**Myoelectric arm for the hospital's prosthetics workshop**

**Who and why**
- Our workshop fits people who have lost a hand and forearm. Many wait months for an arm, or can't afford one.
- We want a right hand and forearm, driven by the wearer's muscle signals, that we can build and repair ourselves.
- About 30 a year. Low cost matters a great deal.

**What it must do**
- Open, make a fist, point and pinch. Each digit closes on its own and follows the shape of what it holds.
- Carry 0.68 kg in the hand, and hold up 0.072 kg at any straight fingertip.
- Close an empty hand within 1 s.
- Roll the wrist at least 45° each way.
- Keep hold of a cup for five minutes without overheating.
- Let the wearer cut the power to all motors by hand.

**Size and mass**
- Adult size: at most 540 mm from elbow face to fingertip; forearm at most 125 mm wide and 110 mm deep.
- At most 1.3 kg, with whatever reads the muscles.

**What it must fit**
- The wearer's socket, or a bench stand: four M4 screws on 60 × 18 mm at the elbow face.
- Our regulated pack: 6 V, 20 A, XT60 plug.
- Our controller, carried outside the arm: three-pole serial plug at 2.54 mm pitch. It hears the muscle pickup by short-range radio and sends gestures.

**Use and care**
- Indoors and dry. Muscle signals are read on the skin, without surgery.
- Any motor can be changed with hand tools.

**Who makes it**
- A hospital workshop with plastics, metalworking, orthotic and electronics benches, and outside suppliers for sheet metal, castings, mouldings, powder and resin prints, gears, springs and circuit boards.

# The design

**What a straight fingertip asks of a motor**

I start with the fingertip, since it has the longest lever. 0.072 kg is 0.71 N. A middle finger of adult size reaches 82 mm from its knuckle, so the knuckle must hold 58 N mm.

Where do the motors go? Seventeen joints (three to a finger, two in the thumb, one at its base and two folds in the palm) with a 55 g servo each would weigh 935 g before there is any arm. Even five standard servos don't fit in the hand: their cases take about 150 cm³, and a palm of 85 × 78 × 16 mm has 106. So one servo in the forearm pulls each digit by a line. The joints of a digit share that line, and the finger wraps round whatever it meets.

The closing line runs 3.8 mm above the pins. To curl the finger under that load, palm up, it needs 58 / 3.8 = 15 N, plus 5 N against the return spring: 20 N. On a pulley with the line at 13 mm radius, that is 0.26 N m. The spring's other end pulls the pulley round with the motor and gives back 0.07 N m, which I leave out here and below as a reserve. A micro servo with 0.2 N m at stall would have nothing left for friction. A standard metal-geared servo stalls at 1.08 N m, and I rate it at a third, 0.36 N m or 28 N in the line. At stall it pulls 1.08 / 0.013 = 83 N, which is the load case for everything along the line. The 0.8 mm braid holds 890 N, so even a poor knot is safe.

**The line that goes slack**

A second line opens the finger. Both could be tied to one pulley as a closed loop, but the sums don't agree. Closing the index finger draws 30 mm of line, because the taut line cuts the corner at every joint. The opening line only wraps round 3 mm sheaves: 3.4 mm × 4.6 rad = 16 mm. Some 14 mm would hang loose and leave the groove. So each opening line has an extension spring: 0.5 mm wire, 52 coils, 0.19 N/mm. Drawn from 34 to 56 mm, with 1 N wound in, it pulls 5.2 N in the open hand and about 2.5 N in a fist.

With the palm down, the spring alone would hold a straight finger with 5.2 N × 3.4 mm = 18 N mm, against the 58 needed. So a braid runs through each spring from hook to hook, taut at 56 mm, and the motor pulls on the open finger directly. The braid is tied into the line's own loops, not to the hooks: 58 / 3.4 = 17 N at their 2 mm radius would bend the 0.5 mm wire with 34 N mm, about 2800 N/mm², and open them. In a fist the braid's 14 mm of slack lies coiled inside the spring.

The hinges are tongues and forks on 3 mm spring pins, tight in the fork and free in a 3.3 mm bore in the tongue. Square shoulders on the back stop the finger at straight. The ring and little fingers stand on blocks that fold 15° about one 8 mm hinge, and the thumb base swings 45° on another, so the palm cups.

**Ten lines through a turning wrist**

The lines must cross the wrist roll without winding up, so they pass through the middle of a hollow gear with a 13 mm bore. A sixth servo lies across the wrist just below them. Its 10-tooth pinion drives the gear's 17 teeth at module 1.5, so 180° of servo gives 52° each way. The wrist gets 1.08 × 1.7 × 0.9 = 1.65 N m at stall and 0.55 N m rated. The payload at the edge of the palm, 45 mm off the axis, asks for 0.30 N m.

The lines also pull the hand into the forearm: 5 × 27.7 = 138 N rated, 415 N at stall. A plain printed face of 15 mm mean radius, at a friction of 0.2, would eat 0.41 N m of the 0.55. So the hub bears on the inner ring of a 6804 ball bearing, whose outer ring sits against a shoulder in the collar.

The hub is keyed to flats on the gear's neck and held by two screws. An 8 mm cross bolt joins the palm's two lugs to the hub's two, and the lines pass over and under that bolt.

**A forearm shaped round five servos**

Five servos abreast take 103 mm. They would just go into a forearm 125 mm wide, but the outermost lines would start 54 mm off the bed's centre line and rub hard on their way in. I put three in front at 20.6 mm pitch, with the middle one turned round, and two behind. The outermost lines now start at 34 mm. The rear pair stands 7 mm higher, so its lines clear the front pulleys' screw heads by 2.5 mm. The skin follows: narrow at the wrist, 110 mm at the belly, tapering again to the elbow.

Two guides keep the lines in their lanes. In the front one, the eyes of the thumb and little finger stand 6.5 mm apart, so that a 4.5 mm spring clears the line beside it. The thumb's closing line turns about 43° at its eye, and will rub there, so that eye needs a polished steel bush, which isn't in the model yet.

At the elbow, the payload in the palm and the arm's own weight give about 6.7 N × 0.36 m + 9.4 N × 0.17 m = 4 N m. Over screw rows 18 mm apart, that is 111 N on each upper M4. The screws pass through the cap into inserts in the rear shell, so the cap's glue doesn't carry the arm.

**Forty-four shapes, thirty times a year**

There are 44 different pieces in ABS, and moulds for them would never pay at 30 arms a year. They are filament prints. ABS rather than PLA, because I expect the servo bed to come near 80 °C. Whether it creeps at that heat under the lines' pull has to be tested before release. Shells stand on end, so the 2 mm skin needs no support. Finger links lie on their backs, and bores for pins and bolts are drilled to size. The bearing's seat is milled, since a printed one comes out small.

Some pieces don't suit filament. The hinge bolts would shear along their layers, so they are sintered in PA12. So is the gear, whose neck is then skimmed on a lathe for the bearing. The pinion needs a fine 25-tooth spline, so it is turned, hobbed and broached in acetal. Servos, horns, bearing, pins, screws, braid and armband are bought. The armband has eight pods and 24 dry electrodes, and talks by radio to the controller.

**Current, heat and leads**

Six stalled servos draw 6 × 2.5 = 15 A, so the supply pair is 1.5 mm², with a latching 16 A switch in it. A small board ahead of the servos fuses and measures each one. After 0.3 s over 0.8 A it backs the servo off to rated torque, after 5 s to 0.4 A, and after a minute to 0.2 A. All six then make 6 × 0.2 × 6 = 7 W instead of 14. The finger servos' leads run beside the bed or out through its front wall, then under or round the front guide's shelf, away from the lines. Those that leave the arm are tied to the bed.

**Order of building**

Wrist housing and front shell are glued and screwed together, then glued to the rear shell with its inserts. Board, bed with its front guide, and cap follow, then servos, pulleys and the middle guide. The wrist goes in from the front as a unit, and the finished hand is bolted to it. The lines are threaded and tied with the hand open and the springs at 56 mm, where the braid inside each is taut. Finger tips, back covers and the forearm cover close it. For service, three screws free the forearm cover, and four hold each servo.

**Against the brief**

- Gestures: one motor to each digit gives the open hand, the fist and the point. Whether thumb and fingertip meet in a pinch is to be tested.
- Muscle signals: read on the skin, without surgery. With the forearm lost, the armband has to sit above the elbow. That the muscles there give four distinct gestures isn't shown, and must be tried with wearers first.
- Length: met, 482 of 540 mm.
- Forearm: met, 110 of 125 mm wide and about 97 of 110 mm deep over the cover's fins. The no-back clutches named under the power cut have no room yet, since the pulleys run 0.5 mm above the servos; 13 mm of depth is left for them.
- Mass: 1.05 kg budgeted for arm and armband, and an estimated 1.13 kg with switch and plugs. Met on paper without the clutches, for which 0.17 of the 1.3 kg is left; to be weighed.
- 0.68 kg in the hand: missed after 5 s. On four hooked fingers each holds 1.7 N at about 30 mm, which needs up to 13 N of line and 5 N for the spring. The rated 28 N covers that, but only for the first 5 s. After that, the clutches must hold fingers and wrist: to be tested, as is the grip on smooth objects.
- 0.072 kg at a fingertip: missed after 5 s with the palm down. Through the braid in the spring, the motor holds the finger straight with 58 / 3.4 = 17 N of its rated 28, but after 5 s only 14 N is left, and the clutch must hold. The model still has no clutches. Without them, an open finger gives to a knock only by turning the motor back through its gears; with them, only once the clutch slips. With the palm up, met: the shoulders on the back hold the finger at straight, with only 58 / 7 = 8 N on them. Whether the motor can also curl it under that load is to be tested. The middle finger is worst, with about 110° of bends in the palm. At a friction of 0.1, 28 N becomes 23 N against the 20 N needed; at 0.15 the margin is almost gone. The channels have no liners yet and need PTFE ones if the friction proves higher than 0.1, and after 5 s the clutch must hold a curled finger here too.
- Closing time: 134° at 350°/s is 0.4 s unloaded, of 1 s allowed. Met.
- Wrist roll: met, 52° each way against 45°.
- Five-minute hold: missed. At 0.2 A the motor alone gives about 7 N, and a cup of half the payload needs up to 13 / 2 + 5 = 11.5 N, so the clutches must keep the grip. With them, the hold is to be tested.
- Power cut: met, by the latching switch in the only supply to all six motors. There are no brakes, so a held object may slip when it is used. A hot cup could scald someone, so no arm goes to a wearer before each of the six motors has a no-back clutch, which locks both ways, holds a full cup with the power cut and slips at the motor's stall torque, before a knock can break a line. It also takes over after 5 s, when 14 N is left of the 18 that 0.68 kg needs; its size, mass and cost have to be worked out, and so does how a trapped hand comes free.
- Socket, pack and controller: met, with four M4 inserts at 60 × 18 mm, 15 of the pack's 20 A through an XT60, and a three-pole plug at 2.54 mm pitch.
- Motor change: met with a screwdriver, as only screws hold motors, pulleys and cover, though lines must be untied and set again. For the wrist motor that means all ten, since it comes out forward with the collar and the hand. A broken line also costs a glued fingertip.
- Cost: not costed. Bought parts, clutches, outside work and bench hours have to be priced before release.

There are no seals, since the arm is used indoors and dry, and no touch sensors. A third channel to each digit through the palm is left free for sensor wires.

design.py (build123d, millimetres) builds the pieces and their assembly, and ends with product, the parts list, where each made piece names the folder of its shop programs. Part 1 of 3:

FILE: design.py
"""Myoelectric prosthetic arm: a printed right hand and forearm with six servos and ten tendons, and its EMG armband.

x runs from the fingertips to the elbow, +y is the thumb side and z comes out of the palm.
The arm's own origin lies on the wrist axis, in the front face of the collar.
"""

import functools
import math
from bisect import bisect
from collections import namedtuple

from build123d import *


AXIS_HEIGHT = 47  # wrist axis above the lowest point of the belly
GAP = 0.3  # between printed faces that run past each other
SEAT = 0.2  # between printed faces that are pushed or glued together
LEAD_IN = 0.5  # chamfer where one piece enters another
FAR = 90  # reach of a cutter that passes right through

# Screws
SCREW_D, SCREW_L, SCREW_HEAD, SCREW_HEAD_H = 2.9, 9.5, 5.5, 2.4  # pan-head tapping screw
SUNK_D, SUNK_L, SUNK_HEAD, SUNK_BELOW = 3, 8, 6, 0.2  # countersunk screw in the skin
FORMING_D, FORMING_PITCH, FORMING_HEAD, FORMING_HEAD_H = 3, 1.34, 5.3, 2  # blunt thread-forming screw for plastics
LINE_SCREW_L, HUB_SCREW_L = 6, 8
HORN_SCREW_D, HORN_SCREW_L, HORN_SCREW_HEAD, HORN_SCREW_BORE_D = 3, 6, 5.6, 6.2
PILOT_D, CLEAR_D, FORMING_PILOT_D = 2.3, 3.2, 2.4

# Standard hobby servo: z = 0 is the underside of its ears, its lead leaves at +x
SERVO_L, SERVO_W, SERVO_EARS, SERVO_EAR_T = 40.4, 20, 54.5, 2.5
SERVO_HOLES, SERVO_HOLE_D = (49.5, 10), 4.4
SERVO_UP, SERVO_DOWN, SERVO_SHAFT = 10, 26.7, 10.1  # case above and below the ears; shaft from the case's middle
SERVO_BOSS_D, SERVO_BOSS_TOP = 13, 11.6
SPLINE_D, SPLINE_ROOT_D, SPLINE_TEETH, SPLINE_TOP = 5.9, 5.3, 25, 15.4  # 25T servo spline
SERVO_LEAD_Z, WIRE_D = -22.7, 1.3
SERVO_STALL, SERVO_SPEED, SERVO_TURN = 1.08, 350, 180  # N m, deg/s and deg at 6 V
SERVO_WINDOW = (SERVO_L + 0.6, SERVO_W + 0.6)

# Horn and pulley, in the servo's heights
HORN_D, HORN_HUB_D, HORN_FOOT, HORN_DISC, HORN_SEAT, HORN_TOP = 21, 8.3, 12.1, 16.1, 17.6, 18.6
PULLEY_D, PULLEY_TOP, GROOVE_Z, GROOVE_DEPTH, PULLEY_NOTCH = 28, 19.1, 16.5, 1.5, 9
LINE_SCREW_R = 7.5
TENDON_D = 0.8
PULLEY_R = PULLEY_D / 2 - GROOVE_DEPTH + TENDON_D / 2 + 0.1  # to the middle of the line

# Extension spring in each opening line: 0.19 N/mm, 5.2 N in the open hand, 2.5 N in a fist; a braid inside stops it at its fitted length
SPRING_WIRE, SPRING_D, SPRING_COILS, SPRING_FREE, SPRING_FITTED = 0.5, 4.5, 52, 34, 56
SPRING_TENSION = 1  # N, wound in
SPRING_AHEAD = 5  # of the front guide, in the open hand

# Forearm skin: x, y0, y1, z0, z1, fullness, height of the widest line
COLLAR_END, HOUSING_END, MID_SEAM, SHELL_END, ARM_END = 25, 82, 176, 289, 293
FOREARM = (
    (COLLAR_END, -38, 33, -29, 24, 2.7, -6),
    (38, -37, 33, -29, 24, 2.7, -6),
    (55, -35, 35, -31, 26, 2.7, -5),
    (HOUSING_END, -34, 39, -33, 30, 2.6, -4),
    (129, -39, 52, -40, 38, 2.4, -3),
    (MID_SEAM, -43, 63, -46, 45, 2.4, -3),
    (205, -42, 68, -47, 47, 2.4, -3),
    (230, -40, 67, -46, 46, 2.4, -3),
    (260, -34, 61, -42, 42, 2.4, -3),
    (ARM_END, -26, 52, -35, 35, 2.4, -3),
)
COLLAR = ((0, -25, 25, -21, 21, 2.3, -1), (4, -31, 31, -24, 23, 2.6, -4), (COLLAR_END - 2, -38, 33, -29, 24, 2.7, -6), FOREARM[0])
WALL, LIP_WALL = 2, 4.2
RUN_OUT = 40  # the skin runs on past both ends, and is trimmed
LIP_L, BAND_L, RIM_DOWN, RIM_UP = 5, 4, 4, 3  # lips that locate the shells
LAP_L, LAP_SEAT, LAP_WALL, LAP_RUN_OUT = 10, 2.6, 5, 6  # glued laps at the ends of the lower shells; seat and lap end so far inside the skin
RIM_SCREW_Y, RIM_LUG_T, RIM_BOSS_L = (-26.5, 32), 3, 9  # two screws tie the front shell's rims to the wrist housing
SOCKET_CENTRE, SOCKET_HOLES, SOCKET_BOSS_D = (13, -10.5), (60, 18), 9  # the wearer's socket or a stand bolts on with four M4 screws
INSERT_THREAD, INSERT_D, INSERT_L, SOCKET_CLEAR_D = 4, 5, 8, 4.5  # M4 heat-set insert
SEAM_V, COVER_GAP = 0.5, 0.1  # chamfer at each side of a seam; between shells and covers
SIDE_SCREW_X, SIDE_SCREW_Z, SIDE_LUG_L, SIDE_LUG_TOP, SIDE_BOSS = 229, 7, 50, 13, 7
REAR_SCREW = (282, 12)
CAP_BOSS_W, CAP_BOSS_H = 8, 11  # the rear servos pass on both sides of it
CAP_OPENINGS = ((28, 14, 20, 8), (13, -18, 12, 9))  # y, z, width, height
FIN_ROOT_Y, FIN_LEAN, FIN_T, FIN_OFFSETS = 13, 45, 5.5, (2.5, -10.5)
FIN_RIDGE = ((231, 49), (271, 58), (SHELL_END, 44))  # x, distance from the root line
FIN_HOLE, FIN_HOLE_D = (270, 52), 4

# Servo bed, guides, board and plugs
BED_Y, BED_TOP, BED_T = 12, -27.4, 3
BED_START, BED_END, BED_W, BED_END_W = 162, 283.5, 64, 40
FRONT_ROW_X, FRONT_PITCH, REAR_ROW_X, REAR_PITCH, REAR_RISE = 192, 20.6, 255.5, 29, 7
BED_WALL, LEAD_WINDOW, LEAD_GROOVE, BED_RIB_W = 7.3, (6.5, 19), (4.4, 1.7), 8
TIE_AT, TIE_BAR, TIE_BUNDLE, TIE_W, TIE_T = (166.75, 45.6, -5), (2.5, 6), 4.1, 2.5, 1  # strain relief of the leads that leave the arm
POST_X, POST_W = (FRONT_ROW_X + REAR_ROW_X) / 2, 9
RIB_W, RIB_PITCH = 6, 22
BED_SCREWS = ((POST_X, BED_Y - RIB_PITCH), (POST_X, BED_Y + RIB_PITCH), (REAR_ROW_X, BED_Y))
GUIDE_T, GUIDE_PLATE, GUIDE_W, GUIDE_TOP, GUIDE_HOLE_D = 6, 3, 76, 28, 3
GUIDE_SCREW_Z, GUIDE_FOOT = -11, -16
SHELF_L, SHELF_ROOT, SHELF_DROP, SHELF_END_W = 22, 6, 7, 46
SHELF_SLOTS, SHELF_NOTCHES = (-18, -12, -5, 5, 12, 18), (-18, -12, 12, 18)
BAR_W, BAR_FOOT, BAR_NOTCH = 76, 19, 2
BOARD_AT, BOARD_SIZE, BOARD_CORNER, BOARD_T, BOARD_HOLES = (119, 4, -20), (54, 50), 2, 1.6, (46, 42)
PIN_PITCH, PIN_SIDE, PIN_TAIL, PIN_REACH, HEADER_BAR, PLUG_H = 2.54, 0.64, 3, 6, 2.54, 14  # 2.54 mm servo plug and header
CONTACT_SIDE, CONTACT_L, GRIP = 1.7, 12, 0.04
CORES = {-1: "#4a2c1a plastic", 0: "red plastic", 1: "#e8701a plastic"}  # ground, 6 V and pulse, by their place in the plug
SERVO_ORDER = ("wrist", "little", "ring", "middle", "index", "thumb")
SERVO_HEADERS = [(1, 5 * k - 12.5) for k in range(len(SERVO_ORDER))]
SERIAL_HEADER, TERMINAL = (9.5, -19.5), (12, 20)
TERMINAL_PITCH, TERMINAL_DEPTH, TERMINAL_H, TERMINAL_ENTRY = 5.08, 8, 10, 3.5

# Wrist
MODULE, PINION_TEETH, GEAR_TEETH = 1.5, 10, 17
PRESSURE_ANGLE, ADDENDUM, DEDENDUM, SHIFT, BACKLASH, ROOT_FILLET = 25, 1, 1.2, 0.1, 0.3, 0.35
GEAR_CENTRES = MODULE * (PINION_TEETH + GEAR_TEETH) / 2
WRIST_RATIO = GEAR_TEETH / PINION_TEETH
WRIST_SERVO_LEAN, WRIST_SERVO_DROP = 10, 11  # the servo lies across the housing, just below the tendons
WRIST_SERVO_SEAT, WRIST_WINDOW, POST_L, CHEEK = 26.6, (SERVO_L + SEAT, SERVO_W + SEAT), 8, (6, 3)  # the window sets the gears' centre distance
BEARING_BORE, BEARING_D, BEARING_W, BEARING_RING_D, BEARING_PROUD = 20, 32, 7, 23.8, 0.6  # ball bearing 6804
BEARING_BACK = BEARING_W - BEARING_PROUD
BEARING_SEAT_D, NECK_D, SHOULDER_D = BEARING_D - 0.06, BEARING_BORE + 0.06, 23  # both rings are pressed
COLLAR_FACE, GEAR_ROOM = 10, 0.8
KEEPER_D, KEEPER_END = 26, BEARING_BACK + 1.2  # a lip behind the bearing, which the gear can't pass
GEAR_FRONT, GEAR_BACK = KEEPER_END + 2 * SEAT, WRIST_SERVO_SEAT + SERVO_EAR_T - HORN_FOOT
PINION_TOP = HORN_FOOT + GEAR_BACK - GEAR_FRONT - SEAT
SPLINE_RELIEF_D, SPLINE_RELIEF_W = 6.1, 0.5  # chip room for the broach
NECK_END, NECK_FLATS, GEAR_BORE_D = -8.6, 17, 13
HUB_FLANGE_D, HUB_FLANGE_T, HUB_RELIEF, HUB_FRONT, HUB_TOP, HUB_SCREW_X = 46, 1.6, 0.4, -8, 14.6, -5
HUB_BOSS_W, HUB_LUG_Y, LUG_T, LUG_R = 25, 16, 7, 6.5
TAB_W, TAB_DEPTH, TAB_END, HOUSING_SCREW_X, EAR_NOTCH = 9, 7.5, 36, 31, 5.5
HOUSING_SCREWS = (((-6, 0), (0, 1)), ((-10, 0), (0, -1)), ((0, 2), (1, 0)))  # a point (y, z) inside, and the way out; the last has a pan head

# Palm
PALM_T, PALM_EDGE, HEEL_X, HEEL_Y, WRIST_BOLT_X = 16, 0.6, -20.5, (-29.8, 34), -13
BOLT_D, BOLT_BORE_D, BOLT_HEAD_D, BOLT_HEAD_H, BOLT_SOCKET = 7.8, 8, 11, 6, 5
WRIST_BOLT_L, FOLD_BOLT_L, THUMB_BOLT_L = 59, 70, 45
CLIP_W, CLIP_T, CLIP_ARM, CLIP_GROOVE_D, CLIP_MOUTH = 11, 3, 1.8, 6.6, 5.8
WRIST_CLIP_AT, FOLD_CLIP_AT = HUB_LUG_Y + LUG_T + SEAT - HEEL_Y[0], 2.5  # from under the head
BARREL_R, BARREL_FLAT = 6.5, 4  # the palm's hinge knuckles, and where the palm's flat face ends at the fold
WINDOW_FLOOR = BOLT_BORE_D / 2 + 0.5
FOLD_AT, FOLD_HEADING = (-29.8, -37), 138  # under the bolt's head
FOLD_LUG, FOLD_SPLIT, FOLD_END = 8, 36.6, 65
LITTLE_WINDOW, RING_WINDOW = (13, 31), (42, 59.5)
THUMB_HINGE_AT, THUMB_HINGE_HEADING = (-49.5, 28), -5
THUMB_BASE_L, THUMB_WINDOW, THUMB_HEAD_AT, PALM_SIDE = 28, (-9, 9), 23.2, 8.5
WEB = ((-90, 22), (-90, 16.5))  # floor of the notch between index and middle finger
CHANNEL_D, CHANNEL_Z, CHANNEL_BEND, MOUTH_R = 2, 4.6, 12, 2.5  # radii of the channels' bends and mouths
HEEL_BEVEL, THUMB_BEVEL = 2.5, 1.5
BACK_CROWN, BACK_R, BACK_CENTRE, BACK_END = 7.5, 300, (-52, -2), -3  # dome of the back covers
COVER_SEAT, PEG_D, PEG_H = 2, 3, 1.2
PALM_SCREWS = ((-83, 20.5), (-31, 16), (-29.5, -22))
RING_SCREW, LITTLE_SCREW, THUMB_SCREW = (-77, -21), (-66, -29), (-44.5, 44)
RING_PEG, LITTLE_PEG, THUMB_PEG = (-86, -14), (-58, -39), (-58, 42)
THUMB_COVER = ((-46, 53), (-43, 60), (-23.5, 47.5), (-15.5, 40))

# Digits: first pin; heading, rise and roll; link lengths; width and height at each pin; pin lengths;
# width of the tongues; diameter and length of the tip cap; how far each joint closes in an empty fist
Digit = namedtuple("Digit", "at heading rise roll links widths heights pins tongue tip_d tip_l closes")
DIGITS = {
    "thumb": Digit((-60, 58.5, 3.5), 123, 15, -28, (27, 26.5), (21, 20), (18, 18), (22, 22), 9, 18, 14, 82),
    "index": Digit((-102.5, 31.8, 0), 174.8, 0, 0, (31, 20, 21), (15, 14.5, 13), (15, 14.5, 13), (16, 16, 14), 6, 12.5, 11, 88),
    "middle": Digit((-107, 7.2, 0), 180, 0, 0, (33, 22, 27), (15.8, 15.5, 14), (16, 15.5, 14), (16, 16, 14), 7, 13.5, 16, 85),
    "ring": Digit((-101.7, -21.5, 0), 184, 0, 0, (28, 19, 24), (15.5, 14.5, 13), (15, 14.5, 13), (16, 16, 14), 6, 12.5, 14, 83),
    "little": Digit((-93.3, -44.9, 0), 192.7, 0, 0, (24, 19, 21), (13, 12.8, 12.4), (13.6, 13.2, 12.6), (14, 14, 14), 5.6, 12, 11, 81),
}
FINGERS = ("index", "middle", "ring", "little")
PIN_D, PIN_WALL, PIN_SLOT = 3, 0.3, 0.36  # ISO 13337 spring pin as fitted, 3.3 to 3.5 when free
PIN_TIGHT_D, PIN_FREE_D = PIN_D, 3.3
TONGUE_R, ROOT_TONGUE_R, KNUCKLE_SLOT = 4.5, 5, 7.5
SHEAVE_R, SLIT_W, SLIT_FLOOR, LINE_Z = 3, 2.3, 5, 3.8
SHOULDER_RAKE, BACK_FLAT, THUMB_WAIST = 1.2, 0.8, 1.5
SPIGOT_D, SPIGOT_H, KNOT_ROOM, KNOT_Z = 8, 1.5, 4.5, 1.8
FINGER_COVER_H = 4
LINK_SEAM_W, LINK_SEAM_DEPTH, LINK_TAB_W, LINK_TAB_START, TIP_SEAM = 0.6, 0.3, 6, 9.5, 0.4
FOLD_CLOSES, THUMB_BASE_CLOSES = 15, 45

# Armband
BAND_AT, BAND_TURN, PODS = (169, 135), 9, 8
POD_R, POD_L, POD_W, POD_T, POD_EDGE = 40, 45, 20.5, 9, 0.7
RIBBON_T, RIBBON_H, RIBBON_WAIST = 2.4, 7.5, 4.5
ELECTRODE, ELECTRODE_PITCH = (10, 13, 0.8), 14

# Leads to the supply and the controller
SUPPLY_WIRE_D = 2.8  # 1.5 mm2
SWITCH_AT, SWITCH_SIZE, SWITCH_END, ROCKER, ROCKER_TILT = (398, 100), (56, 22, 16), 12, (16, 10), 8
SUPPLY_PLUG_AT, SUPPLY_PLUG, SERIAL_PLUG_AT = (398, 160), (16, 15.6, 8.2), (409, 30)

ON_BASE = (Align.CENTER, Align.CENTER, Align.MIN)
UNDER_TOP = (Align.CENTER, Align.CENTER, Align.MAX)
CUT, KEEP = Mode.SUBTRACT, Mode.INTERSECT
HALF_PALM = PALM_T / 2


# ---------------------------------------------------------------- shared shapes

def block(x0=-4 * FAR, x1=4 * FAR, y0=-FAR, y1=FAR, z0=-FAR, z1=FAR):
    return Solid.make_box(x1 - x0, y1 - y0, z1 - z0, Plane((x0, y0, z0)))


def rod(d, start, end):
    way = Vector(end) - Vector(start)
    return Solid.make_cylinder(d / 2, way.length, Plane(start, z_dir=way))


def lead_in(d, mouth, inward):
    """The chamfer at the mouth of a bore."""
    return Solid.make_cone(d / 2 + 1.5 * LEAD_IN, d / 2 - LEAD_IN, 2.5 * LEAD_IN, Plane(Vector(mouth) - Vector(inward) * LEAD_IN / 2, z_dir=inward))


def spot(plane, x, y=0, z=0):
    """A point of a plane, in the coordinates that the plane lies in."""
    return tuple(plane.from_local_coords((x, y, z)))


def flat(plane, *points):
    return [spot(plane, *p)[:2] for p in points]


def polar(r, angle):
    return r * math.cos(math.radians(angle)), r * math.sin(math.radians(angle))


def outline(*points):
    """A flat face through corners; a corner in square brackets is the middle of an arc."""
    with BuildSketch() as face:
        with BuildLine():
            ring = [*points, points[0]]
            for k, here in enumerate(points):
                if isinstance(ring[k + 1], list):
                    ThreePointArc(here, tuple(ring[k + 1]), ring[k + 2])
                elif not isinstance(here, list):
                    Line(here, ring[k + 1])
        make_face()
    return face.sketch.face()


def prism(plane, points, start, end):
    """An outline on a plane, drawn out from start to end along its normal."""
    return Solid.extrude(plane.offset(start) * outline(*points), plane.z_dir * (end - start))


def slab(points):
    """A piece of the palm, with its gripping face chamfered all round."""
    with BuildPart() as piece:
        add(prism(Plane.XY, points, -HALF_PALM, HALF_PALM))
        chamfer(piece.edges().group_by(Axis.Z)[-1], PALM_EDGE)
    return piece.part


def section(x, y0, y1, z0, z1, n, mid, start=180):
    """The outline across x: widest at the height mid; n is 2 for an ellipse and more for a fuller one."""
    points = []
    for k in range(24):
        up, across = polar(1, start + 15 * k)
        r = (abs(up) ** n + abs(across) ** n) ** (-1 / n)
        points.append((x, (y0 + y1) / 2 + r * across * (y1 - y0) / 2, mid + r * up * (z1 - mid if up > 0 else mid - z0)))
    return Wire([Edge.make_spline(points, periodic=True, parameters=list(range(25)))])


def row_at(rows, x):
    """The row at x, on smooth curves through the given rows, which run straight on past the ends."""
    rates = [[(v - u) / (b[0] - a[0]) for u, v in zip(a, b)] for a, b in zip(rows, rows[1:])]
    slopes = [rates[0], *([2 * p * q / (p + q) if p * q > 0 else 0 for p, q in zip(a, b)] for a, b in zip(rates, rates[1:])), rates[-1]]
    k = bisect([r[0] for r in rows], x) - 1
    if not 0 <= k < len(rates):
        k = max(k, 0)
        return [v + p * (x - rows[k][0]) for v, p in zip(rows[k], slopes[k])]
    h = rows[k + 1][0] - rows[k][0]
    t = (x - rows[k][0]) / h
    return [(1 + 2 * t) * (1 - t) ** 2 * a + t * (1 - t) ** 2 * h * p + t * t * (3 - 2 * t) * b + t * t * (t - 1) * h * q
            for a, b, p, q in zip(rows[k], rows[k + 1], slopes[k], slopes[k + 1])]


def inset(row, wall):
    return (row[0], row[1] + wall, row[2] - wall, row[3] + wall, row[4] - wall, *row[5:])


def lofted(rows, start, end, count, wall=0):
    return Solid.make_loft([section(*inset(row_at(rows, start + (end - start) * k / (count - 1)), wall)) for k in range(count)])


def screw_hole(plane, through, depth=SCREW_L + 0.8):
    """Clearance for a tapping screw down to the depth through, and its pilot hole beyond."""
    clear = [rod(CLEAR_D, spot(plane, 0, 0, 1), spot(plane, 0, 0, -through))] if through else []
    return [*clear, rod(PILOT_D, spot(plane, 0, 0, 1), spot(plane, 0, 0, -depth))]


def countersink(plane):
    """The seat and clearance hole of a countersunk screw in the skin."""
    rim, bore = SUNK_HEAD / 2, CLEAR_D / 2
    with BuildPart() as seat:
        with BuildSketch(Plane.XZ):
            Polygon((0, 2), (rim + 0.1, 2), (rim + 0.1, 0.1), (bore, bore - rim), (bore, -SUNK_L), (0, -SUNK_L), align=None)
        revolve(axis=Axis.Z)
    return plane * seat.part


def sunk_pilot(plane):
    return rod(PILOT_D, spot(plane, 0), spot(plane, 0, 0, -SUNK_L - 0.8))


# ---------------------------------------------------------------- forearm

def forearm(wall=0):
    """The forearm's skin, or the room that lies a wall inside it."""
    return lofted(FOREARM, COLLAR_END - RUN_OUT - wall, ARM_END + RUN_OUT + wall, 26, wall)


def funnel(*steps):
    return Solid.make_loft([section(*inset(row_at(FOREARM, x), wall), start=225) for x, wall in sorted(steps)], ruled=True)


def band(x, way, wall=LIP_WALL):
    """The thick band behind a lip at x, which runs out in a slope toward way."""
    far = x + way * (BAND_L + wall - SEAT)
    return block(*sorted((x - way * 2, far))) - funnel((x + way * BAND_L, wall + 0.4), (far + way * 0.5, 0.5))


def lap_seat(x, way, length):
    """The straight seat for a glued lap, in a shell that widens from the seam at x toward way."""
    far, lead = x + way * (length + LAP_RUN_OUT), LAP_SEAT - LEAD_IN
    straight = lambda along, wall: (x + way * along, *inset(row_at(FOREARM, x), wall)[1:])
    rows = [straight(-3, lead), straight(-SEAT, lead), straight(LEAD_IN, LAP_SEAT), straight(length, LAP_SEAT), inset(row_at(FOREARM, far + way * 0.5), 0.5)]
    return block(*sorted((x - way * 2, far)), z1=-RIM_DOWN + 1) - Solid.make_loft([section(*row, start=225) for row in sorted(rows)], ruled=True)


def seam(x):
    """The V that two chamfered shells leave between them."""
    return block(x - 2 * SEAM_V, x + 2 * SEAM_V) - funnel((x - 3 * SEAM_V, -2 * SEAM_V), (x, SEAM_V), (x + 3 * SEAM_V, -2 * SEAM_V))


def on_skin(inside, way):
    """The plane of a screw's head where a line from inside meets the skin."""
    hits = forearm().find_intersection_points(Axis(inside, way))
    point, normal = max(hits, key=lambda hit: hit[0].dot(Vector(way)))
    return Plane(point, z_dir=normal).offset(-SUNK_BELOW)


@functools.cache
def housing_screws():
    return [on_skin((HOUSING_SCREW_X, *inside), (0, *way)) for inside, way in HOUSING_SCREWS]


@functools.cache
def cover_screws():
    """The two side screws, then the rear one."""
    return [*(on_skin((SIDE_SCREW_X, BED_Y, SIDE_SCREW_Z), (0, side, 0)) for side in (-1, 1)), on_skin((*REAR_SCREW, 0), (0, 0, 1))]


def lip(start, end, z0=-FAR, z1=FAR):
    return forearm(WALL + SEAT) & block(start, end, z0=z0, z1=z1)


def spigot(x, way, length=LIP_L, walls=(WALL + SEAT, LIP_WALL - 0.3), z0=-FAR, z1=FAR):
    """A straight lip that stands out from the seam at x, into a shell that widens toward way."""
    outer, inner = (section(x - way, *inset(row_at(FOREARM, x), wall)[1:]) for wall in walls)
    return Solid.extrude(Face(outer, [inner]), (way * (length + 1), 0, 0)) & block(z0=z0, z1=z1)


def lap(x, way, length):
    """The lower lip, which is glued into its straight seat."""
    return spigot(x, way, length, (LAP_SEAT + SEAT, LAP_WALL), **LOW_LIP)


def shell(start, end, z0, z1, lips=(), thick=(), ribs=(), deep=LIP_WALL):
    """A length of the forearm's wall. lips stand out from it, thick zones reach so deep, and ribs stay standing in its room."""
    with BuildPart() as room:
        add(forearm(WALL) & block(start - 1, end + 1, z0=z0 - 1, z1=z1 + 1))
        for zone in (*thick, *ribs):
            add(zone, mode=CUT)
    with BuildPart() as wall:
        add(forearm() & block(start, end, z0=z0, z1=z1))
        add(room.part, mode=CUT)
        for one in lips:
            add(one)
        if thick:
            add(forearm(deep).cut(*ribs) if ribs else forearm(deep), mode=CUT)
    return wall.part


LOW_LIP, HIGH_LIP = dict(z1=-RIM_DOWN - SEAT), dict(z0=RIM_UP + SEAT)
RIM_SCREWS = [Plane((HOUSING_END + RIM_LUG_T, y, (RIM_UP - RIM_DOWN) / 2), z_dir=(1, 0, 0)) for y in RIM_SCREW_Y]
SOCKET_INSERTS = [Plane((SHELL_END, SOCKET_CENTRE[0] + a * SOCKET_HOLES[0] / 2, SOCKET_CENTRE[1] + b * SOCKET_HOLES[1] / 2), z_dir=(1, 0, 0)) for a in (-1, 1) for b in (-1, 1)]


def ear_notch():
    """Room for the wrist servo's outer ear and its screws."""
    return WRIST_SERVO * block(SERVO_L / 2 - SERVO_SHAFT, SERVO_EARS, -SERVO_W / 2 - 0.5, SERVO_W / 2 + 0.5, SERVO_EAR_T - EAR_NOTCH, SERVO_UP)


def rim_boss(y, start, end, slope=0):
    """From a rim screw out to the wall; it runs out toward the hand over the length slope."""
    inner, outer = y - math.copysign((RIM_UP + RIM_DOWN) / 2, y), y + math.copysign(2 * LAP_WALL, y)
    return prism(Plane.XY, [(end, inner), (start, inner), (start - slope, outer), (end, outer)], -RIM_DOWN, RIM_UP)


def socket_boss(plane, play=0):
    """Round an insert, with a web out to the wall."""
    (_, y, z), r = plane.origin, SOCKET_BOSS_D / 2 + play
    out = math.copysign(1, y - SOCKET_CENTRE[0])
    return prism(Plane.YZ, [(y + out * FAR / 4, z - r), (y, z - r), [y - out * r, z], (y, z + r), (y + out * FAR / 4, z + r)], SHELL_END - INSERT_L - 2, SHELL_END + 2)


def make_wrist_housing():
    *sunk, pan = housing_screws()
    deep, bosses = LAP_WALL + 0.3, [rim_boss(y, HOUSING_END - RIM_BOSS_L, HOUSING_END + 2, 3 * LAP_WALL) for y in RIM_SCREW_Y]
    with BuildPart() as housing:
        add(shell(COLLAR_END, HOUSING_END, -FAR, FAR, thick=[band(HOUSING_END, -1, deep)], ribs=bosses, deep=deep))
        add([lap(HOUSING_END, 1, LAP_L), spigot(HOUSING_END, 1, **HIGH_LIP)])
        add([seam(COLLAR_END), seam(HOUSING_END)], mode=CUT)
        add(ear_notch(), mode=CUT)
        add([countersink(plane) for plane in sunk], mode=CUT)
        add([rod(SCREW_HEAD + 0.5, pan.origin, spot(pan, 0, 0, 2)), rod(CLEAR_D, spot(pan, 0, 0, 1), spot(pan, 0, 0, -2 * WALL))], mode=CUT)
        add([hole for plane in RIM_SCREWS for hole in screw_hole(plane, 0)], mode=CUT)
    return housing.part


def board_screws():
    x, y, z = BOARD_AT
    return [Plane((x + a * BOARD_HOLES[0] / 2, y + b * BOARD_HOLES[1] / 2, z + BOARD_T)) for a in (-1, 1) for b in (-1, 1)]


def bed_screws():
    return [Plane((x, y, BED_TOP)) for x, y in BED_SCREWS]


def make_front_shell():
    x, y, z = BOARD_AT
    near, far, pad, floor = x - BOARD_HOLES[0] / 2, x + BOARD_HOLES[0] / 2, RIB_W / 2, BED_TOP - BED_T
    rail = [(near - pad, -FAR), (near - pad, z), (near + pad, z), (near + 3 * pad, z - 2 * pad), (far - 2 * pad, z - 2 * pad), (far - pad, z),
            (far + pad, z), (far + 5 * pad, floor), (MID_SEAM - LIP_L - 1, floor), (MID_SEAM - LIP_L - 1, floor - 3), (MID_SEAM - 3 * LIP_L - 6, -50)]
    ribs = [prism(Plane.XZ, rail, -y - side * BOARD_HOLES[1] / 2 - pad, -y - side * BOARD_HOLES[1] / 2 + pad) for side in (-1, 1)]
    with BuildPart() as front:
        add(shell(HOUSING_END, MID_SEAM, -FAR, 0, [lip(HOUSING_END + SEAT, MID_SEAM, -1, RIM_UP)], [block(z0=-RIM_DOWN)], [*ribs, lap_seat(HOUSING_END, 1, LAP_L)]))
        add([forearm(WALL + 1) & rim_boss(across, HOUSING_END, HOUSING_END + RIM_LUG_T) for across in RIM_SCREW_Y])
        add([seam(HOUSING_END), seam(MID_SEAM)], mode=CUT)
        add([hole for plane in board_screws() for hole in screw_hole(plane, 0)], mode=CUT)
        add([rod(CLEAR_D, plane.origin, spot(plane, 0, 0, -RIM_LUG_T)) for plane in RIM_SCREWS], mode=CUT)
    return front.part


def make_rear_shell():
    x, half = SIDE_SCREW_X, SIDE_LUG_L / 2
    rim = [(MID_SEAM, -1), (SHELL_END, -1), (SHELL_END, RIM_UP), (x + half, RIM_UP), (x + 4, SIDE_LUG_TOP), (x - 4, SIDE_LUG_TOP), (x - half, RIM_UP), (MID_SEAM, RIM_UP)]
    lips = [forearm(WALL + SEAT) & prism(Plane.XZ, rim, -FAR, FAR), lip(MID_SEAM - LIP_L, MID_SEAM + 1, **LOW_LIP)]
    ribs = [block(MID_SEAM, SHELL_END - LIP_L - 1, y - RIB_W / 2, y + RIB_W / 2, z1=BED_TOP - BED_T) for _, y in BED_SCREWS]
    ribs += map(socket_boss, SOCKET_INSERTS)
    with BuildPart() as rear:
        add(shell(MID_SEAM, SHELL_END, -FAR, 0, lips, [block(z0=-RIM_DOWN), band(MID_SEAM, 1), lap_seat(SHELL_END, -1, LIP_L)], ribs))
        for plane in cover_screws()[:2]:
            add(plane * Solid.make_cone(SIDE_BOSS / 2 - 0.5, SIDE_BOSS / 2 + 2, 5.5, Plane((0, 0, -SUNK_L - 1))))
            add(sunk_pilot(plane), mode=CUT)
        add(seam(MID_SEAM), mode=CUT)
        add([hole for plane in bed_screws() for hole in screw_hole(plane, 0)], mode=CUT)
        add([rod(INSERT_D, plane.origin, spot(plane, 0, 0, -INSERT_L - 1)) for plane in SOCKET_INSERTS], mode=CUT)
    return rear.part


def make_socket_insert():
    with BuildPart() as insert:
        Cylinder(INSERT_D / 2, INSERT_L, align=UNDER_TOP)
        Hole(INSERT_THREAD / 2)
    return insert.part


def make_front_cover():
    with BuildPart() as cover:
        add(shell(HOUSING_END + SEAT, MID_SEAM, COVER_GAP, FAR))
        add([seam(HOUSING_END), seam(MID_SEAM)], mode=CUT)
    return cover.part


def make_rear_cover():
    fins = Plane((0, FIN_ROOT_Y, 0), x_dir=(1, 0, 0), z_dir=(0, *polar(1, 180 - FIN_LEAN)))
    with BuildPart() as fin_pair:
        for offset in FIN_OFFSETS:
            add(prism(fins, [(FIN_RIDGE[0][0], 30), *FIN_RIDGE, (SHELL_END, 30)], -offset - FIN_T / 2, -offset + FIN_T / 2))
        add(rod(FIN_HOLE_D, spot(fins, *FIN_HOLE, -FAR), spot(fins, *FIN_HOLE, FAR)), mode=CUT)
        add(forearm(WALL / 2), mode=CUT)
    with BuildPart() as cover:
        add(shell(MID_SEAM, SHELL_END, COVER_GAP, FAR, [lip(MID_SEAM - LIP_L, MID_SEAM + 1, **HIGH_LIP)], [band(MID_SEAM, 1) & block(**HIGH_LIP)]))
        add(fin_pair.part)
        add(seam(MID_SEAM), mode=CUT)
        add([countersink(plane) for plane in cover_screws()], mode=CUT)
    return cover.part


def make_elbow_cap():
    x, y = REAR_SCREW
    r = CAP_BOSS_W / 2
    boss = prism(Plane.XY, [(SHELL_END + 1, y - r), (SHELL_END + 1, y + r), (x, y + r), [x - r, y], (x, y - r)], cover_screws()[2].origin.Z - CAP_BOSS_H, FAR)
    with BuildPart() as lips:
        add([lap(SHELL_END, -1, LIP_L), spigot(SHELL_END, -1, **HIGH_LIP)])
        add([socket_boss(plane, GAP) for plane in SOCKET_INSERTS], mode=CUT)
        add(block(y0=y - CAP_BOSS_W / 2 - 1, y1=y + CAP_BOSS_W / 2 + 1, z0=0), mode=CUT)
    with BuildPart() as cap:
        add(funnel((SHELL_END, 0), (ARM_END - 1.5, 0), (ARM_END, 1.5)))
        add(lips.part)
        add(forearm(WALL + SEAT / 2) & boss)
        with BuildSketch(Plane.YZ.offset(ARM_END)):
            for across, up, w, h in CAP_OPENINGS:
                with Locations((across, up)):
                    RectangleRounded(w, h, 1)
        extrude(amount=SHELL_END - ARM_END, mode=CUT)
        add(sunk_pilot(cover_screws()[2]), mode=CUT)
        add([rod(SOCKET_CLEAR_D, plane.origin, spot(plane, 0, 0, ARM_END - SHELL_END)) for plane in SOCKET_INSERTS], mode=CUT)
    return cap.part


# ---------------------------------------------------------------- servos, bed and guides

def servo_plane(x, y, z, way):
    """A finger servo whose case is centred on x, y, with its shaft toward way."""
    return Plane((x + way * SERVO_SHAFT, BED_Y + y, z), x_dir=(way, 0, 0), z_dir=(0, 0, 1))


SERVOS = {
    "thumb": servo_plane(FRONT_ROW_X, FRONT_PITCH, 0, 1),
    "index": servo_plane(REAR_ROW_X, REAR_PITCH / 2, REAR_RISE, 1),
    "middle": servo_plane(FRONT_ROW_X, 0, 0, -1),
    "ring": servo_plane(REAR_ROW_X, -REAR_PITCH / 2, REAR_RISE, 1),
    "little": servo_plane(FRONT_ROW_X, -FRONT_PITCH, 0, 1),
}
WRIST_SERVO = Plane(Rot(-WRIST_SERVO_LEAN, 0, 0) * Plane(
    (WRIST_SERVO_SEAT + SERVO_EAR_T, -math.sqrt(GEAR_CENTRES ** 2 - WRIST_SERVO_DROP ** 2), -WRIST_SERVO_DROP), x_dir=(0, -1, 0), z_dir=(-1, 0, 0)).location)
EAR_HOLES = [(a * SERVO_HOLES[0] / 2 - SERVO_SHAFT, b * SERVO_HOLES[1] / 2) for a in (-1, 1) for b in (-1, 1)]

# Where each digit's closing and opening line pass the guides, from the middle of the bed
FRONT_HOLES = {"thumb": (27, 33.5), "index": (15, 23), "middle": (-11, 11), "ring": (-23, -15), "little": (-33.5, -27)}
BAR_HOLES = {"index": (7, 26), "ring": (-26, -7)}


def ear_screws(servo):
    return [Plane(spot(servo, x, y, SERVO_EAR_T)) for x, y in EAR_HOLES]


def wrist_ear_screws():
    return [Plane(spot(WRIST_SERVO, x, y), z_dir=(1, 0, 0)) for x, y in EAR_HOLES]


def guide_screws():
    return [Plane((BED_START - GUIDE_PLATE, BED_Y + side * FRONT_PITCH / 2, GUIDE_SCREW_Z), z_dir=(-1, 0, 0)) for side in (-1, 1)]


BAR_SCREW = Plane((POST_X, BED_Y, BAR_FOOT + BAR_NOTCH + 3.5))


def make_servo_case():
    with BuildPart() as case:
        with Locations((-SERVO_SHAFT, 0, -SERVO_DOWN)):
            Box(SERVO_L, SERVO_W, SERVO_UP + SERVO_DOWN, align=ON_BASE)
        fillet(case.edges().filter_by(Axis.Z), 1)
        with BuildSketch():
            with Locations((-SERVO_SHAFT, 0)):
                RectangleRounded(SERVO_EARS, SERVO_W, 1.6)
            with Locations(*EAR_HOLES):
                Circle(SERVO_HOLE_D / 2, mode=CUT)
        extrude(amount=SERVO_EAR_T)
        with BuildSketch(Plane.XY.offset(SERVO_UP)):
            Circle(SERVO_BOSS_D / 2)
            with Locations((-8, 0)):
                Circle(5)
        extrude(amount=SERVO_BOSS_TOP - SERVO_UP)
        with Locations((0, 0, SERVO_BOSS_TOP)):
            Hole(SPLINE_D / 2 + 0.05, 2)
        with Locations((SERVO_L / 2 - SERVO_SHAFT, 0, SERVO_LEAD_Z)):
            Box(3, 3 * WIRE_D + 0.6, WIRE_D + 0.6, mode=CUT)
    return case.part


def spline_corners():
    """The outline of the 25T servo spline."""
    return [polar((SPLINE_ROOT_D if k % 2 else SPLINE_D) / 2, 180 * k / SPLINE_TEETH) for k in range(2 * SPLINE_TEETH)]


def make_servo_output():
    with BuildPart() as output:
        with Locations((0, 0, SERVO_BOSS_TOP - 2)):
            Cylinder(SPLINE_D / 2, 2, align=ON_BASE)
        add(prism(Plane.XY, spline_corners(), SERVO_BOSS_TOP, SPLINE_TOP))
        with Locations((0, 0, SPLINE_TOP)):
            Hole(HORN_SCREW_D / 2, 4.8)
    return output.part


def make_servo_horn():
    with BuildPart() as horn:
        with Locations((0, 0, HORN_FOOT)):
            Cylinder(HORN_HUB_D / 2, HORN_DISC - HORN_FOOT, align=ON_BASE)
        with Locations((0, 0, HORN_DISC)):
            Cylinder(HORN_D / 2, HORN_TOP - HORN_DISC, align=ON_BASE)
        add(prism(Plane.XY, spline_corners(), HORN_FOOT, SPLINE_TOP), mode=CUT)
        with Locations((0, 0, HORN_TOP)):
            CounterBoreHole(CLEAR_D / 2, HORN_SCREW_BORE_D / 2, HORN_TOP - HORN_SEAT)
            with Locations((0, -LINE_SCREW_R), (0, LINE_SCREW_R)):
                Hole(FORMING_PILOT_D / 2)  # opened to pilot size: the line screws form their thread through horn and pulley, held together
            with Locations(*[polar(LINE_SCREW_R, a + b) for a in (0, 180) for b in (-45, 0, 45)]):
                Hole(0.65)
    return horn.part


def make_tendon_pulley():
    """Both lines lie in the one groove; the spring in the opening line keeps them taut."""
    rim, pocket, bore = PULLEY_D / 2, HORN_D / 2 + SEAT, HORN_HUB_D / 2 + SEAT
    with BuildPart() as pulley:
        with BuildSketch(Plane.XZ):
            Polygon((bore, HORN_FOOT), (rim, HORN_FOOT), (rim, HORN_FOOT + 0.9), (rim - GROOVE_DEPTH, GROOVE_Z - 0.3), (rim - GROOVE_DEPTH, GROOVE_Z + 0.3),
                    (rim, GROOVE_Z + GROOVE_DEPTH + 0.3), (rim, PULLEY_TOP), (pocket + LEAD_IN, PULLEY_TOP), (pocket, PULLEY_TOP - LEAD_IN), (pocket, HORN_DISC), (bore, HORN_DISC), align=None)
        revolve(axis=Axis.Z)
        add(block(0, FAR, -PULLEY_NOTCH / 2, PULLEY_NOTCH / 2, HORN_DISC - 0.5) - Solid.make_cylinder(pocket - 1, FAR), mode=CUT)
        with Locations((0, -LINE_SCREW_R, HORN_DISC), (0, LINE_SCREW_R, HORN_DISC)):
            Hole(FORMING_PILOT_D / 2)
    return pulley.part


def make_tendon_spring():
    """A finger takes up less opening line than the pulley pays out; the spring takes the rest. The line is tied to both its hooks,
    and a braid inside joins its two loops there, past the hooks' thin wire, so that the motor holds the finger straight."""
    with BuildPart() as spring:
        Cylinder(SPRING_D / 2, SPRING_FITTED, align=ON_BASE)
        Cylinder(SPRING_D / 2 - SPRING_WIRE, SPRING_FITTED, align=ON_BASE, mode=CUT)
    return spring.part


def tie_lug():
    """A bar that stands off the bed's front wall, with a slot behind it for the cable tie."""
    (x, y, z), (thick, high), side = TIE_AT, TIE_BAR, BED_Y + BED_W / 2
    cheek = [(side, z + high / 2), (y + thick, z + high / 2), (y + thick, z - high / 2), (side, z - high / 2 - y - thick + side)]
    return prism(Plane.YZ, cheek, BED_START, 2 * x - BED_START) - [block(x - TIE_W / 2 - GAP, x + TIE_W / 2 + GAP, side, y), block(x - TIE_W / 2 - GAP, x + TIE_W / 2 + GAP, side, z1=z - high / 2)]


def make_cable_tie():
    """Drawn tight round the bar and the leads, with its tail cut off."""
    long, high = TIE_BAR[0] + TIE_BUNDLE, TIE_BAR[1]
    with BuildPart() as tie:
        with BuildSketch(Plane.YZ):
            with Locations((long / 2, 0)):
                RectangleRounded(long + 2 * TIE_T, high + 2 * TIE_T, TIE_T)
                Rectangle(long, high, mode=CUT)
        extrude(amount=TIE_W / 2, both=True)
        with Locations((0, long - 1, high / 2 + TIE_T / 2)):
            Box(4.6, 4.4, 3.8, align=ON_BASE)
    return tie.part


def make_servo_bed():
    front, rear = SERVO_WINDOW[0] / 2, REAR_ROW_X - SERVO_WINDOW[0] / 2
    wide, narrow = BED_W / 2, BED_END_W / 2
    with BuildPart() as bed:
        with BuildSketch(Plane((0, BED_Y, BED_TOP))):
            edge = [(BED_START, wide), (POST_X, wide), (rear, REAR_PITCH / 2 + SERVO_W / 2), (REAR_ROW_X + front, narrow), (BED_END, narrow)]
            Polygon(*[(x, -y) for x, y in edge], *edge[::-1], align=None)
            with Locations(*[(FRONT_ROW_X, k * FRONT_PITCH) for k in (-1, 0, 1)]):
                RectangleRounded(SERVO_L - 10, SERVO_W - 8, 3, mode=CUT)
        extrude(amount=-BED_T)
        add(block(BED_START, FRONT_ROW_X - front, BED_Y - wide, BED_Y + wide, BED_TOP, 0))
        add(block(FRONT_ROW_X + front, FRONT_ROW_X + front + BED_WALL, BED_Y - wide, BED_Y + wide, BED_TOP, 0))
        with BuildSketch(Plane((0, BED_Y, 0), x_dir=(0, 1, 0), z_dir=(1, 0, 0))) as posts:
            inner, outer = REAR_PITCH / 2 - SERVO_W / 2 + 0.5, REAR_PITCH / 2 + SERVO_W / 2 - 0.5
            Polygon((inner, BED_TOP), (narrow, BED_TOP), (outer, BED_TOP + outer - narrow + 1), (outer, REAR_RISE), (inner, REAR_RISE), align=None)
            mirror(about=Plane.YZ)
        for x in (rear - BED_WALL, REAR_ROW_X + front):
            extrude(Pos(x, 0, 0) * posts.sketch, amount=BED_WALL, dir=(1, 0, 0))
        for y in (BED_Y - (inner + narrow) / 2, BED_Y + (inner + narrow) / 2):
            add(block(rear, REAR_ROW_X + front, y - BED_RIB_W / 2, y + BED_RIB_W / 2, BED_TOP, REAR_RISE - SERVO_DOWN - 0.7))
        add(tie_lug())
        add(block(FRONT_ROW_X + front + BED_WALL, rear - BED_WALL, BED_Y - POST_W / 2 - 2, BED_Y + POST_W / 2 + 2, BED_TOP, -1))
        add(block(POST_X - GUIDE_T / 2 - 0.5, POST_X + GUIDE_T / 2 + 0.5, BED_Y - POST_W / 2, BED_Y + POST_W / 2, -1, BAR_FOOT + BAR_NOTCH))
        for name, servo in SERVOS.items():
            mouth = [(-SERVO_SHAFT + side * (front + extra), z) for side, extra, z in ((-1, LEAD_IN, 0), (-1, 0, -LEAD_IN), (1, 0, -LEAD_IN), (1, LEAD_IN, 0))]
            add(servo * prism(Plane.XZ, mouth, -FRONT_PITCH / 2, FRONT_PITCH / 2), mode=CUT)
            w, h = LEAD_WINDOW
            foot = SERVO_LEAD_Z - 3.5
            window = [(-w / 2, foot), (w / 2, foot), (w / 2, foot + h - w / 2), (0, foot + h), (-w / 2, foot + h - w / 2)]
            across = Plane(servo.origin, x_dir=servo.y_dir, z_dir=servo.x_dir)
            add(prism(across, window, -SERVO_SHAFT, front - SERVO_SHAFT + (10 if name == "middle" else BED_WALL)), mode=CUT)
            add(servo * block(0, front - SERVO_SHAFT + LEAD_GROOVE[1], -LEAD_GROOVE[0] / 2, LEAD_GROOVE[0] / 2, SERVO_LEAD_Z, 1), mode=CUT)
            if name != "middle":
                add(prism(across, window, -SERVO_SHAFT - front - (BED_WALL if name in BAR_HOLES else 10), -SERVO_SHAFT), mode=CUT)
            add([hole for plane in ear_screws(servo) for hole in screw_hole(plane, 0)], mode=CUT)
        add([hole for plane in (*guide_screws(), BAR_SCREW) for hole in screw_hole(plane, 0)], mode=CUT)
        add([rod(CLEAR_D, spot(plane, 0, 0, 1), spot(plane, 0, 0, -BED_T)) for plane in bed_screws()], mode=CUT)
    return bed.part


def line_eye(x0, x1, y, z):
    """A tendon's hole through a guide, flared at both ends."""
    r = GUIDE_HOLE_D / 2
    with BuildPart() as eye:
        with BuildSketch():
            Polygon((x0, 0), (x1, 0), (x1, r + 0.3), (x1 - 0.6, r), (x0 + 0.6, r), (x0, r + 0.3), align=None)
        revolve(axis=Axis.X)
    return Pos(0, y, z) * eye.part


def make_front_tendon_guide():
    face = Plane((BED_START, BED_Y, 0), x_dir=(0, 1, 0), z_dir=(1, 0, 0))
    wide, bar_foot, plate = GUIDE_W / 2, GROOVE_Z - 5, BED_START - GUIDE_PLATE
    crown = [(wide, bar_foot), (wide, GROOVE_Z + 3), (wide - 9, GUIDE_TOP), (9 - wide, GUIDE_TOP), (-wide, GROOVE_Z + 3), (-wide, bar_foot)]
    slope = Plane((plate, BED_Y, SHELF_ROOT), x_dir=(-SHELF_L, 0, -SHELF_DROP), z_dir=(-SHELF_DROP, 0, SHELF_L))
    with BuildPart() as guide:
        add(prism(face, [(BED_W / 2 - 4, GUIDE_FOOT), (BED_W / 2 - 2, SHELF_ROOT - 4), *crown, (2 - BED_W / 2, SHELF_ROOT - 4), (4 - BED_W / 2, GUIDE_FOOT)], -GUIDE_PLATE, 0))
        add(prism(face, crown, -GUIDE_T, 0))
        with BuildSketch(slope):
            Polygon((-1, 2 - BED_W / 2), (SHELF_L, -SHELF_END_W / 2), (SHELF_L, SHELF_END_W / 2), (-1, BED_W / 2 - 2), align=None)
            with Locations(*[(SHELF_L - 9, y) for y in SHELF_SLOTS]):
                Rectangle(6, 3.5, mode=CUT)
            with Locations(*[(SHELF_L, y) for y in SHELF_NOTCHES]):
                Rectangle(6, 3, mode=CUT)
        extrude(amount=-GUIDE_PLATE)
        for name, holes in FRONT_HOLES.items():
            add([line_eye(BED_START - GUIDE_T, BED_START, BED_Y + y, SERVOS[name].origin.Z + GROOVE_Z) for y in holes], mode=CUT)
        add([rod(CLEAR_D, spot(plane, 0), spot(plane, 0, 0, -GUIDE_PLATE)) for plane in guide_screws()], mode=CUT)
    return guide.part


def make_middle_tendon_guide():
    with BuildPart() as bar:
        with BuildSketch(Plane((POST_X, BED_Y, 0), x_dir=(0, 1, 0), z_dir=(1, 0, 0))):
            with Locations((0, (BAR_FOOT + GUIDE_TOP) / 2)):
                RectangleRounded(BAR_W, GUIDE_TOP - BAR_FOOT, 2.5)
            with Locations((0, BAR_FOOT)):
                Rectangle(POST_W + SEAT, 2 * BAR_NOTCH, mode=CUT)
        extrude(amount=GUIDE_T / 2, both=True)
        with Locations((POST_X, BED_Y, BAR_FOOT + BAR_NOTCH)):
            Cylinder(POST_W / 2, GUIDE_TOP - BAR_FOOT - BAR_NOTCH, align=ON_BASE)
        with Locations((POST_X, BED_Y, GUIDE_TOP)):
            CounterBoreHole(CLEAR_D / 2, SCREW_HEAD / 2 + 0.35, GUIDE_TOP - BAR_SCREW.origin.Z)
        add([line_eye(POST_X - GUIDE_T / 2, POST_X + GUIDE_T / 2, BED_Y + y, REAR_RISE + GROOVE_Z) for holes in BAR_HOLES.values() for y in holes], mode=CUT)
    return bar.part


# ---------------------------------------------------------------- wrist

WRIST = Plane((0, 0, 0), x_dir=(0, 1, 0), z_dir=(1, 0, 0))
MESH_ANGLE = math.degrees(math.atan2(WRIST_SERVO.origin.Z, WRIST_SERVO.origin.Y))
HUB_SCREWS = [Plane((HUB_SCREW_X, 0, side * HUB_TOP), z_dir=(0, 0, side)) for side in (1, -1)]
BEARING = WRIST.offset(-BEARING_PROUD)
PINION = Plane(WRIST_SERVO.origin, x_dir=(0, -WRIST_SERVO.origin.Y, -WRIST_SERVO.origin.Z), z_dir=WRIST_SERVO.z_dir)  # a tooth points at the gear


def gear_outline(teeth, shift, turn):
    """Involute teeth, parallel-sided below the base circle; a tooth points at the angle turn."""
    pressure = math.radians(PRESSURE_ANGLE)
    pitch = MODULE * teeth / 2
    base, root, tip = pitch * math.cos(pressure), pitch - MODULE * (DEDENDUM - shift), pitch + MODULE * (ADDENDUM + shift)
    involute = lambda a: math.tan(a) - a
    thickness = MODULE * (math.pi / 2 + 2 * shift * math.tan(pressure)) - BACKLASH / 2
    half = lambda r: math.degrees(thickness / (2 * pitch) + involute(pressure) - involute(math.acos(min(base / r, 1)))) * max(base / r, 1)
    between = (max(base, root) + tip) / 2 - 0.15
    points = []
    for k in range(teeth):
        a = turn + 360 * k / teeth
        flank = lambda r, side, out=0: polar(r, a + side * (half(r) + math.degrees(out / r)))
        rising = lambda side: [flank(root, side, ROOT_FILLET), list(flank(root + 0.3 * ROOT_FILLET, side, 0.3 * ROOT_FILLET)), flank(root + ROOT_FILLET, side),
                               flank(base, side), list(flank(between, side)), flank(tip, side)]
        points += rising(-1) + rising(1)[::-1]
    return outline(*points)


def neck_key(d, flats):
    with BuildSketch() as key:
        Circle(d / 2)
        Rectangle(flats, d, mode=KEEP)
    return key.sketch


def hub_pilot():
    """One hole through hub and neck, for the two screws that hold the hand."""
    return rod(FORMING_PILOT_D, *(plane.origin for plane in HUB_SCREWS))

def make_wrist_gear():
    with BuildPart() as gear:
        extrude(WRIST.offset(GEAR_FRONT) * gear_outline(GEAR_TEETH, -SHIFT, MESH_ANGLE + 180 / GEAR_TEETH), amount=GEAR_BACK - GEAR_FRONT, dir=(1, 0, 0))
        add(rod(SHOULDER_D, (BEARING_BACK, 0, 0), (GEAR_FRONT, 0, 0)))
        add(rod(NECK_D, (NECK_END, 0, 0), (BEARING_BACK, 0, 0)))
        add([block(NECK_END - 1, GAP - BEARING_PROUD, *sorted((side * NECK_FLATS / 2, side * FAR))) for side in (-1, 1)], mode=CUT)
        chamfer(gear.edges().group_by(Axis.X)[0], LEAD_IN)
        with BuildSketch():
            r = GEAR_BORE_D / 2
            Polygon((NECK_END, 0), (GEAR_BACK, 0), (GEAR_BACK, r + 2), (GEAR_BACK - 3, r), (NECK_END + 0.6, r), (NECK_END, r + 0.6), align=None)
        revolve(axis=Axis.X, mode=CUT)
        add(hub_pilot(), mode=CUT)
    return gear.part


def make_wrist_pinion():
    """Cut from acetal bar, since no printer forms the servo's fine spline and a horn has no room beside the gear."""
    with BuildPart() as pinion:
        extrude(Plane.XY.offset(HORN_FOOT) * gear_outline(PINION_TEETH, SHIFT, 0), amount=PINION_TOP - HORN_FOOT, dir=(0, 0, 1))
        add(prism(Plane.XY, spline_corners(), HORN_FOOT, SPLINE_TOP), mode=CUT)  # 25T servo spline
        with Locations((0, 0, SPLINE_TOP)):
            Cylinder(SPLINE_RELIEF_D / 2, SPLINE_RELIEF_W, align=UNDER_TOP, mode=CUT)
        with Locations((0, 0, HORN_FOOT)):
            Cone(SPLINE_RELIEF_D / 2, 0, SPLINE_RELIEF_D / 2, align=ON_BASE, mode=CUT)
        with Locations((0, 0, PINION_TOP)):
            CounterBoreHole(CLEAR_D / 2, HORN_SCREW_BORE_D / 2, PINION_TOP - HORN_SEAT)
    return pinion.part


def bearing_ring(inner, outer):
    with BuildPart() as ring:
        Cylinder(outer / 2, BEARING_W, align=ON_BASE)
        Cylinder(inner / 2, BEARING_W, align=ON_BASE, mode=CUT)
    return ring.part


def make_bearing_inner_ring(): return bearing_ring(BEARING_BORE, BEARING_RING_D)
def make_bearing_outer_ring(): return bearing_ring(BEARING_RING_D + SEAT, BEARING_D)


def make_wrist_collar():
    outside = Solid.make_loft([section(*row) for row in COLLAR], ruled=True)
    room = Solid.make_loft([section(x, *inset(row, WALL)[1:]) for x, row in ((COLLAR_FACE, COLLAR[1]), (COLLAR_END + 1, COLLAR[2]))], ruled=True)
    ends, half = (WRIST_WINDOW[0] / 2 - SERVO_SHAFT, -WRIST_WINDOW[0] / 2 - SERVO_SHAFT), WRIST_WINDOW[1] / 2
    posts = [WRIST_SERVO * block(*sorted((x - way * CHEEK[0], x + way * POST_L)), -half - CHEEK[1], half + CHEEK[1], SERVO_EAR_T, FAR) for x, way in zip(ends, (1, -1))]
    under_ear = WRIST_SERVO * block(ends[0], ends[0] + POST_L, -SERVO_W / 2, SERVO_W / 2, SERVO_EAR_T, FAR)
    tabs = []
    for plane, (_, way) in zip(housing_screws(), HOUSING_SCREWS):
        upright = Plane(plane.origin, x_dir=(1, 0, 0), z_dir=(0, *way))
        tabs.append(upright * block(-FAR, TAB_END - plane.origin.X, -TAB_W / 2, TAB_W / 2, -WALL - TAB_DEPTH, 5))
    with BuildPart() as collar:
        add(outside)
        add(room.cut(*posts, *tabs), mode=CUT)
        add(seam(COLLAR_END), mode=CUT)
        add([lip(COLLAR_END - 1, TAB_END) & one for one in (*tabs, *posts)])
        add(forearm(WALL / 2) & block(x0=COLLAR_END - 1) & under_ear)
        with BuildSketch(WRIST_SERVO.offset(SERVO_EAR_T)) as mouth:
            with Locations((-SERVO_SHAFT, 0)):
                Rectangle(WRIST_WINDOW[0] + 2 * LEAD_IN, WRIST_WINDOW[1] + 2 * LEAD_IN)
        extrude(mouth.sketch, amount=-SERVO_DOWN, mode=CUT)
        extrude(mouth.sketch, amount=2 * LEAD_IN, taper=45, mode=CUT)
        add(WRIST_SERVO * block(ends[1], ends[0], -half, half, 0, SERVO_UP + 0.5), mode=CUT)
        for teeth, shift, (_, y, z) in ((GEAR_TEETH, -SHIFT, WRIST.origin), (PINION_TEETH, SHIFT, WRIST_SERVO.origin)):
            add(rod(MODULE * (teeth + 2 * (ADDENDUM + shift)) + 2 * GEAR_ROOM, (KEEPER_END, y, z), (TAB_END, y, z)), mode=CUT)
        add([rod(BEARING_SEAT_D, (0, 0, 0), (BEARING_BACK, 0, 0)), rod(KEEPER_D, (0, 0, 0), (KEEPER_END, 0, 0)), lead_in(BEARING_SEAT_D, (0, 0, 0), (1, 0, 0))], mode=CUT)
        add([hole for plane in wrist_ear_screws() for hole in screw_hole(plane, 0)], mode=CUT)
        add([*map(sunk_pilot, housing_screws()[:-1]), *screw_hole(housing_screws()[-1], 0)], mode=CUT)
    return collar.part


def make_wrist_hub():
    """The tendons pull it against the bearing's inner ring; its flange runs clear of the outer ring and the collar."""
    outer, face = HUB_LUG_Y + LUG_T, -BEARING_PROUD
    back = face - HUB_FLANGE_T
    with BuildPart() as hub:
        add(rod(HUB_FLANGE_D, (back, 0, 0), (face, 0, 0)))
        with BuildSketch(WRIST.offset(back)):
            Circle(HUB_FLANGE_D / 2 - 1)
            half = [(7, -HUB_TOP), (HUB_BOSS_W / 2, SEAT - HALF_PALM), (outer, SEAT - HALF_PALM), (outer, HALF_PALM - SEAT), (7, HUB_TOP)]
            Polygon(*half, *((-y, z) for y, z in half[::-1]), align=None, mode=KEEP)
        extrude(amount=HUB_FRONT - back)
        for side in (-1, 1):
            add(block(HEEL_X + 0.05, face, *sorted((side * HUB_LUG_Y, side * outer)), SEAT - HALF_PALM, HALF_PALM - SEAT))
        with BuildSketch(BEARING):
            Circle(BEARING_D / 2 + LEAD_IN)
            Circle(SHOULDER_D / 2, mode=CUT)
        extrude(amount=-HUB_RELIEF, mode=CUT)
        add(block(HEEL_X, WRIST_BOLT_X + LUG_R + GAP, NECK_FLATS / 2, HUB_LUG_Y, -HALF_PALM - GAP, HALF_PALM + GAP), mode=CUT)  # room for the palm's inner lug
        extrude(WRIST * neck_key(BEARING_BORE + SEAT, NECK_FLATS + SEAT), amount=HUB_FRONT - 1, dir=(1, 0, 0), mode=CUT)
        add(rod(BOLT_BORE_D, (WRIST_BOLT_X, -FAR, 0), (WRIST_BOLT_X, FAR, 0)), mode=CUT)
        add([lead_in(BOLT_BORE_D, (WRIST_BOLT_X, y, 0), (0, 1, 0)) for y in (-outer, HUB_LUG_Y)], mode=CUT)
        add(hub_pilot(), mode=CUT)
    return hub.part
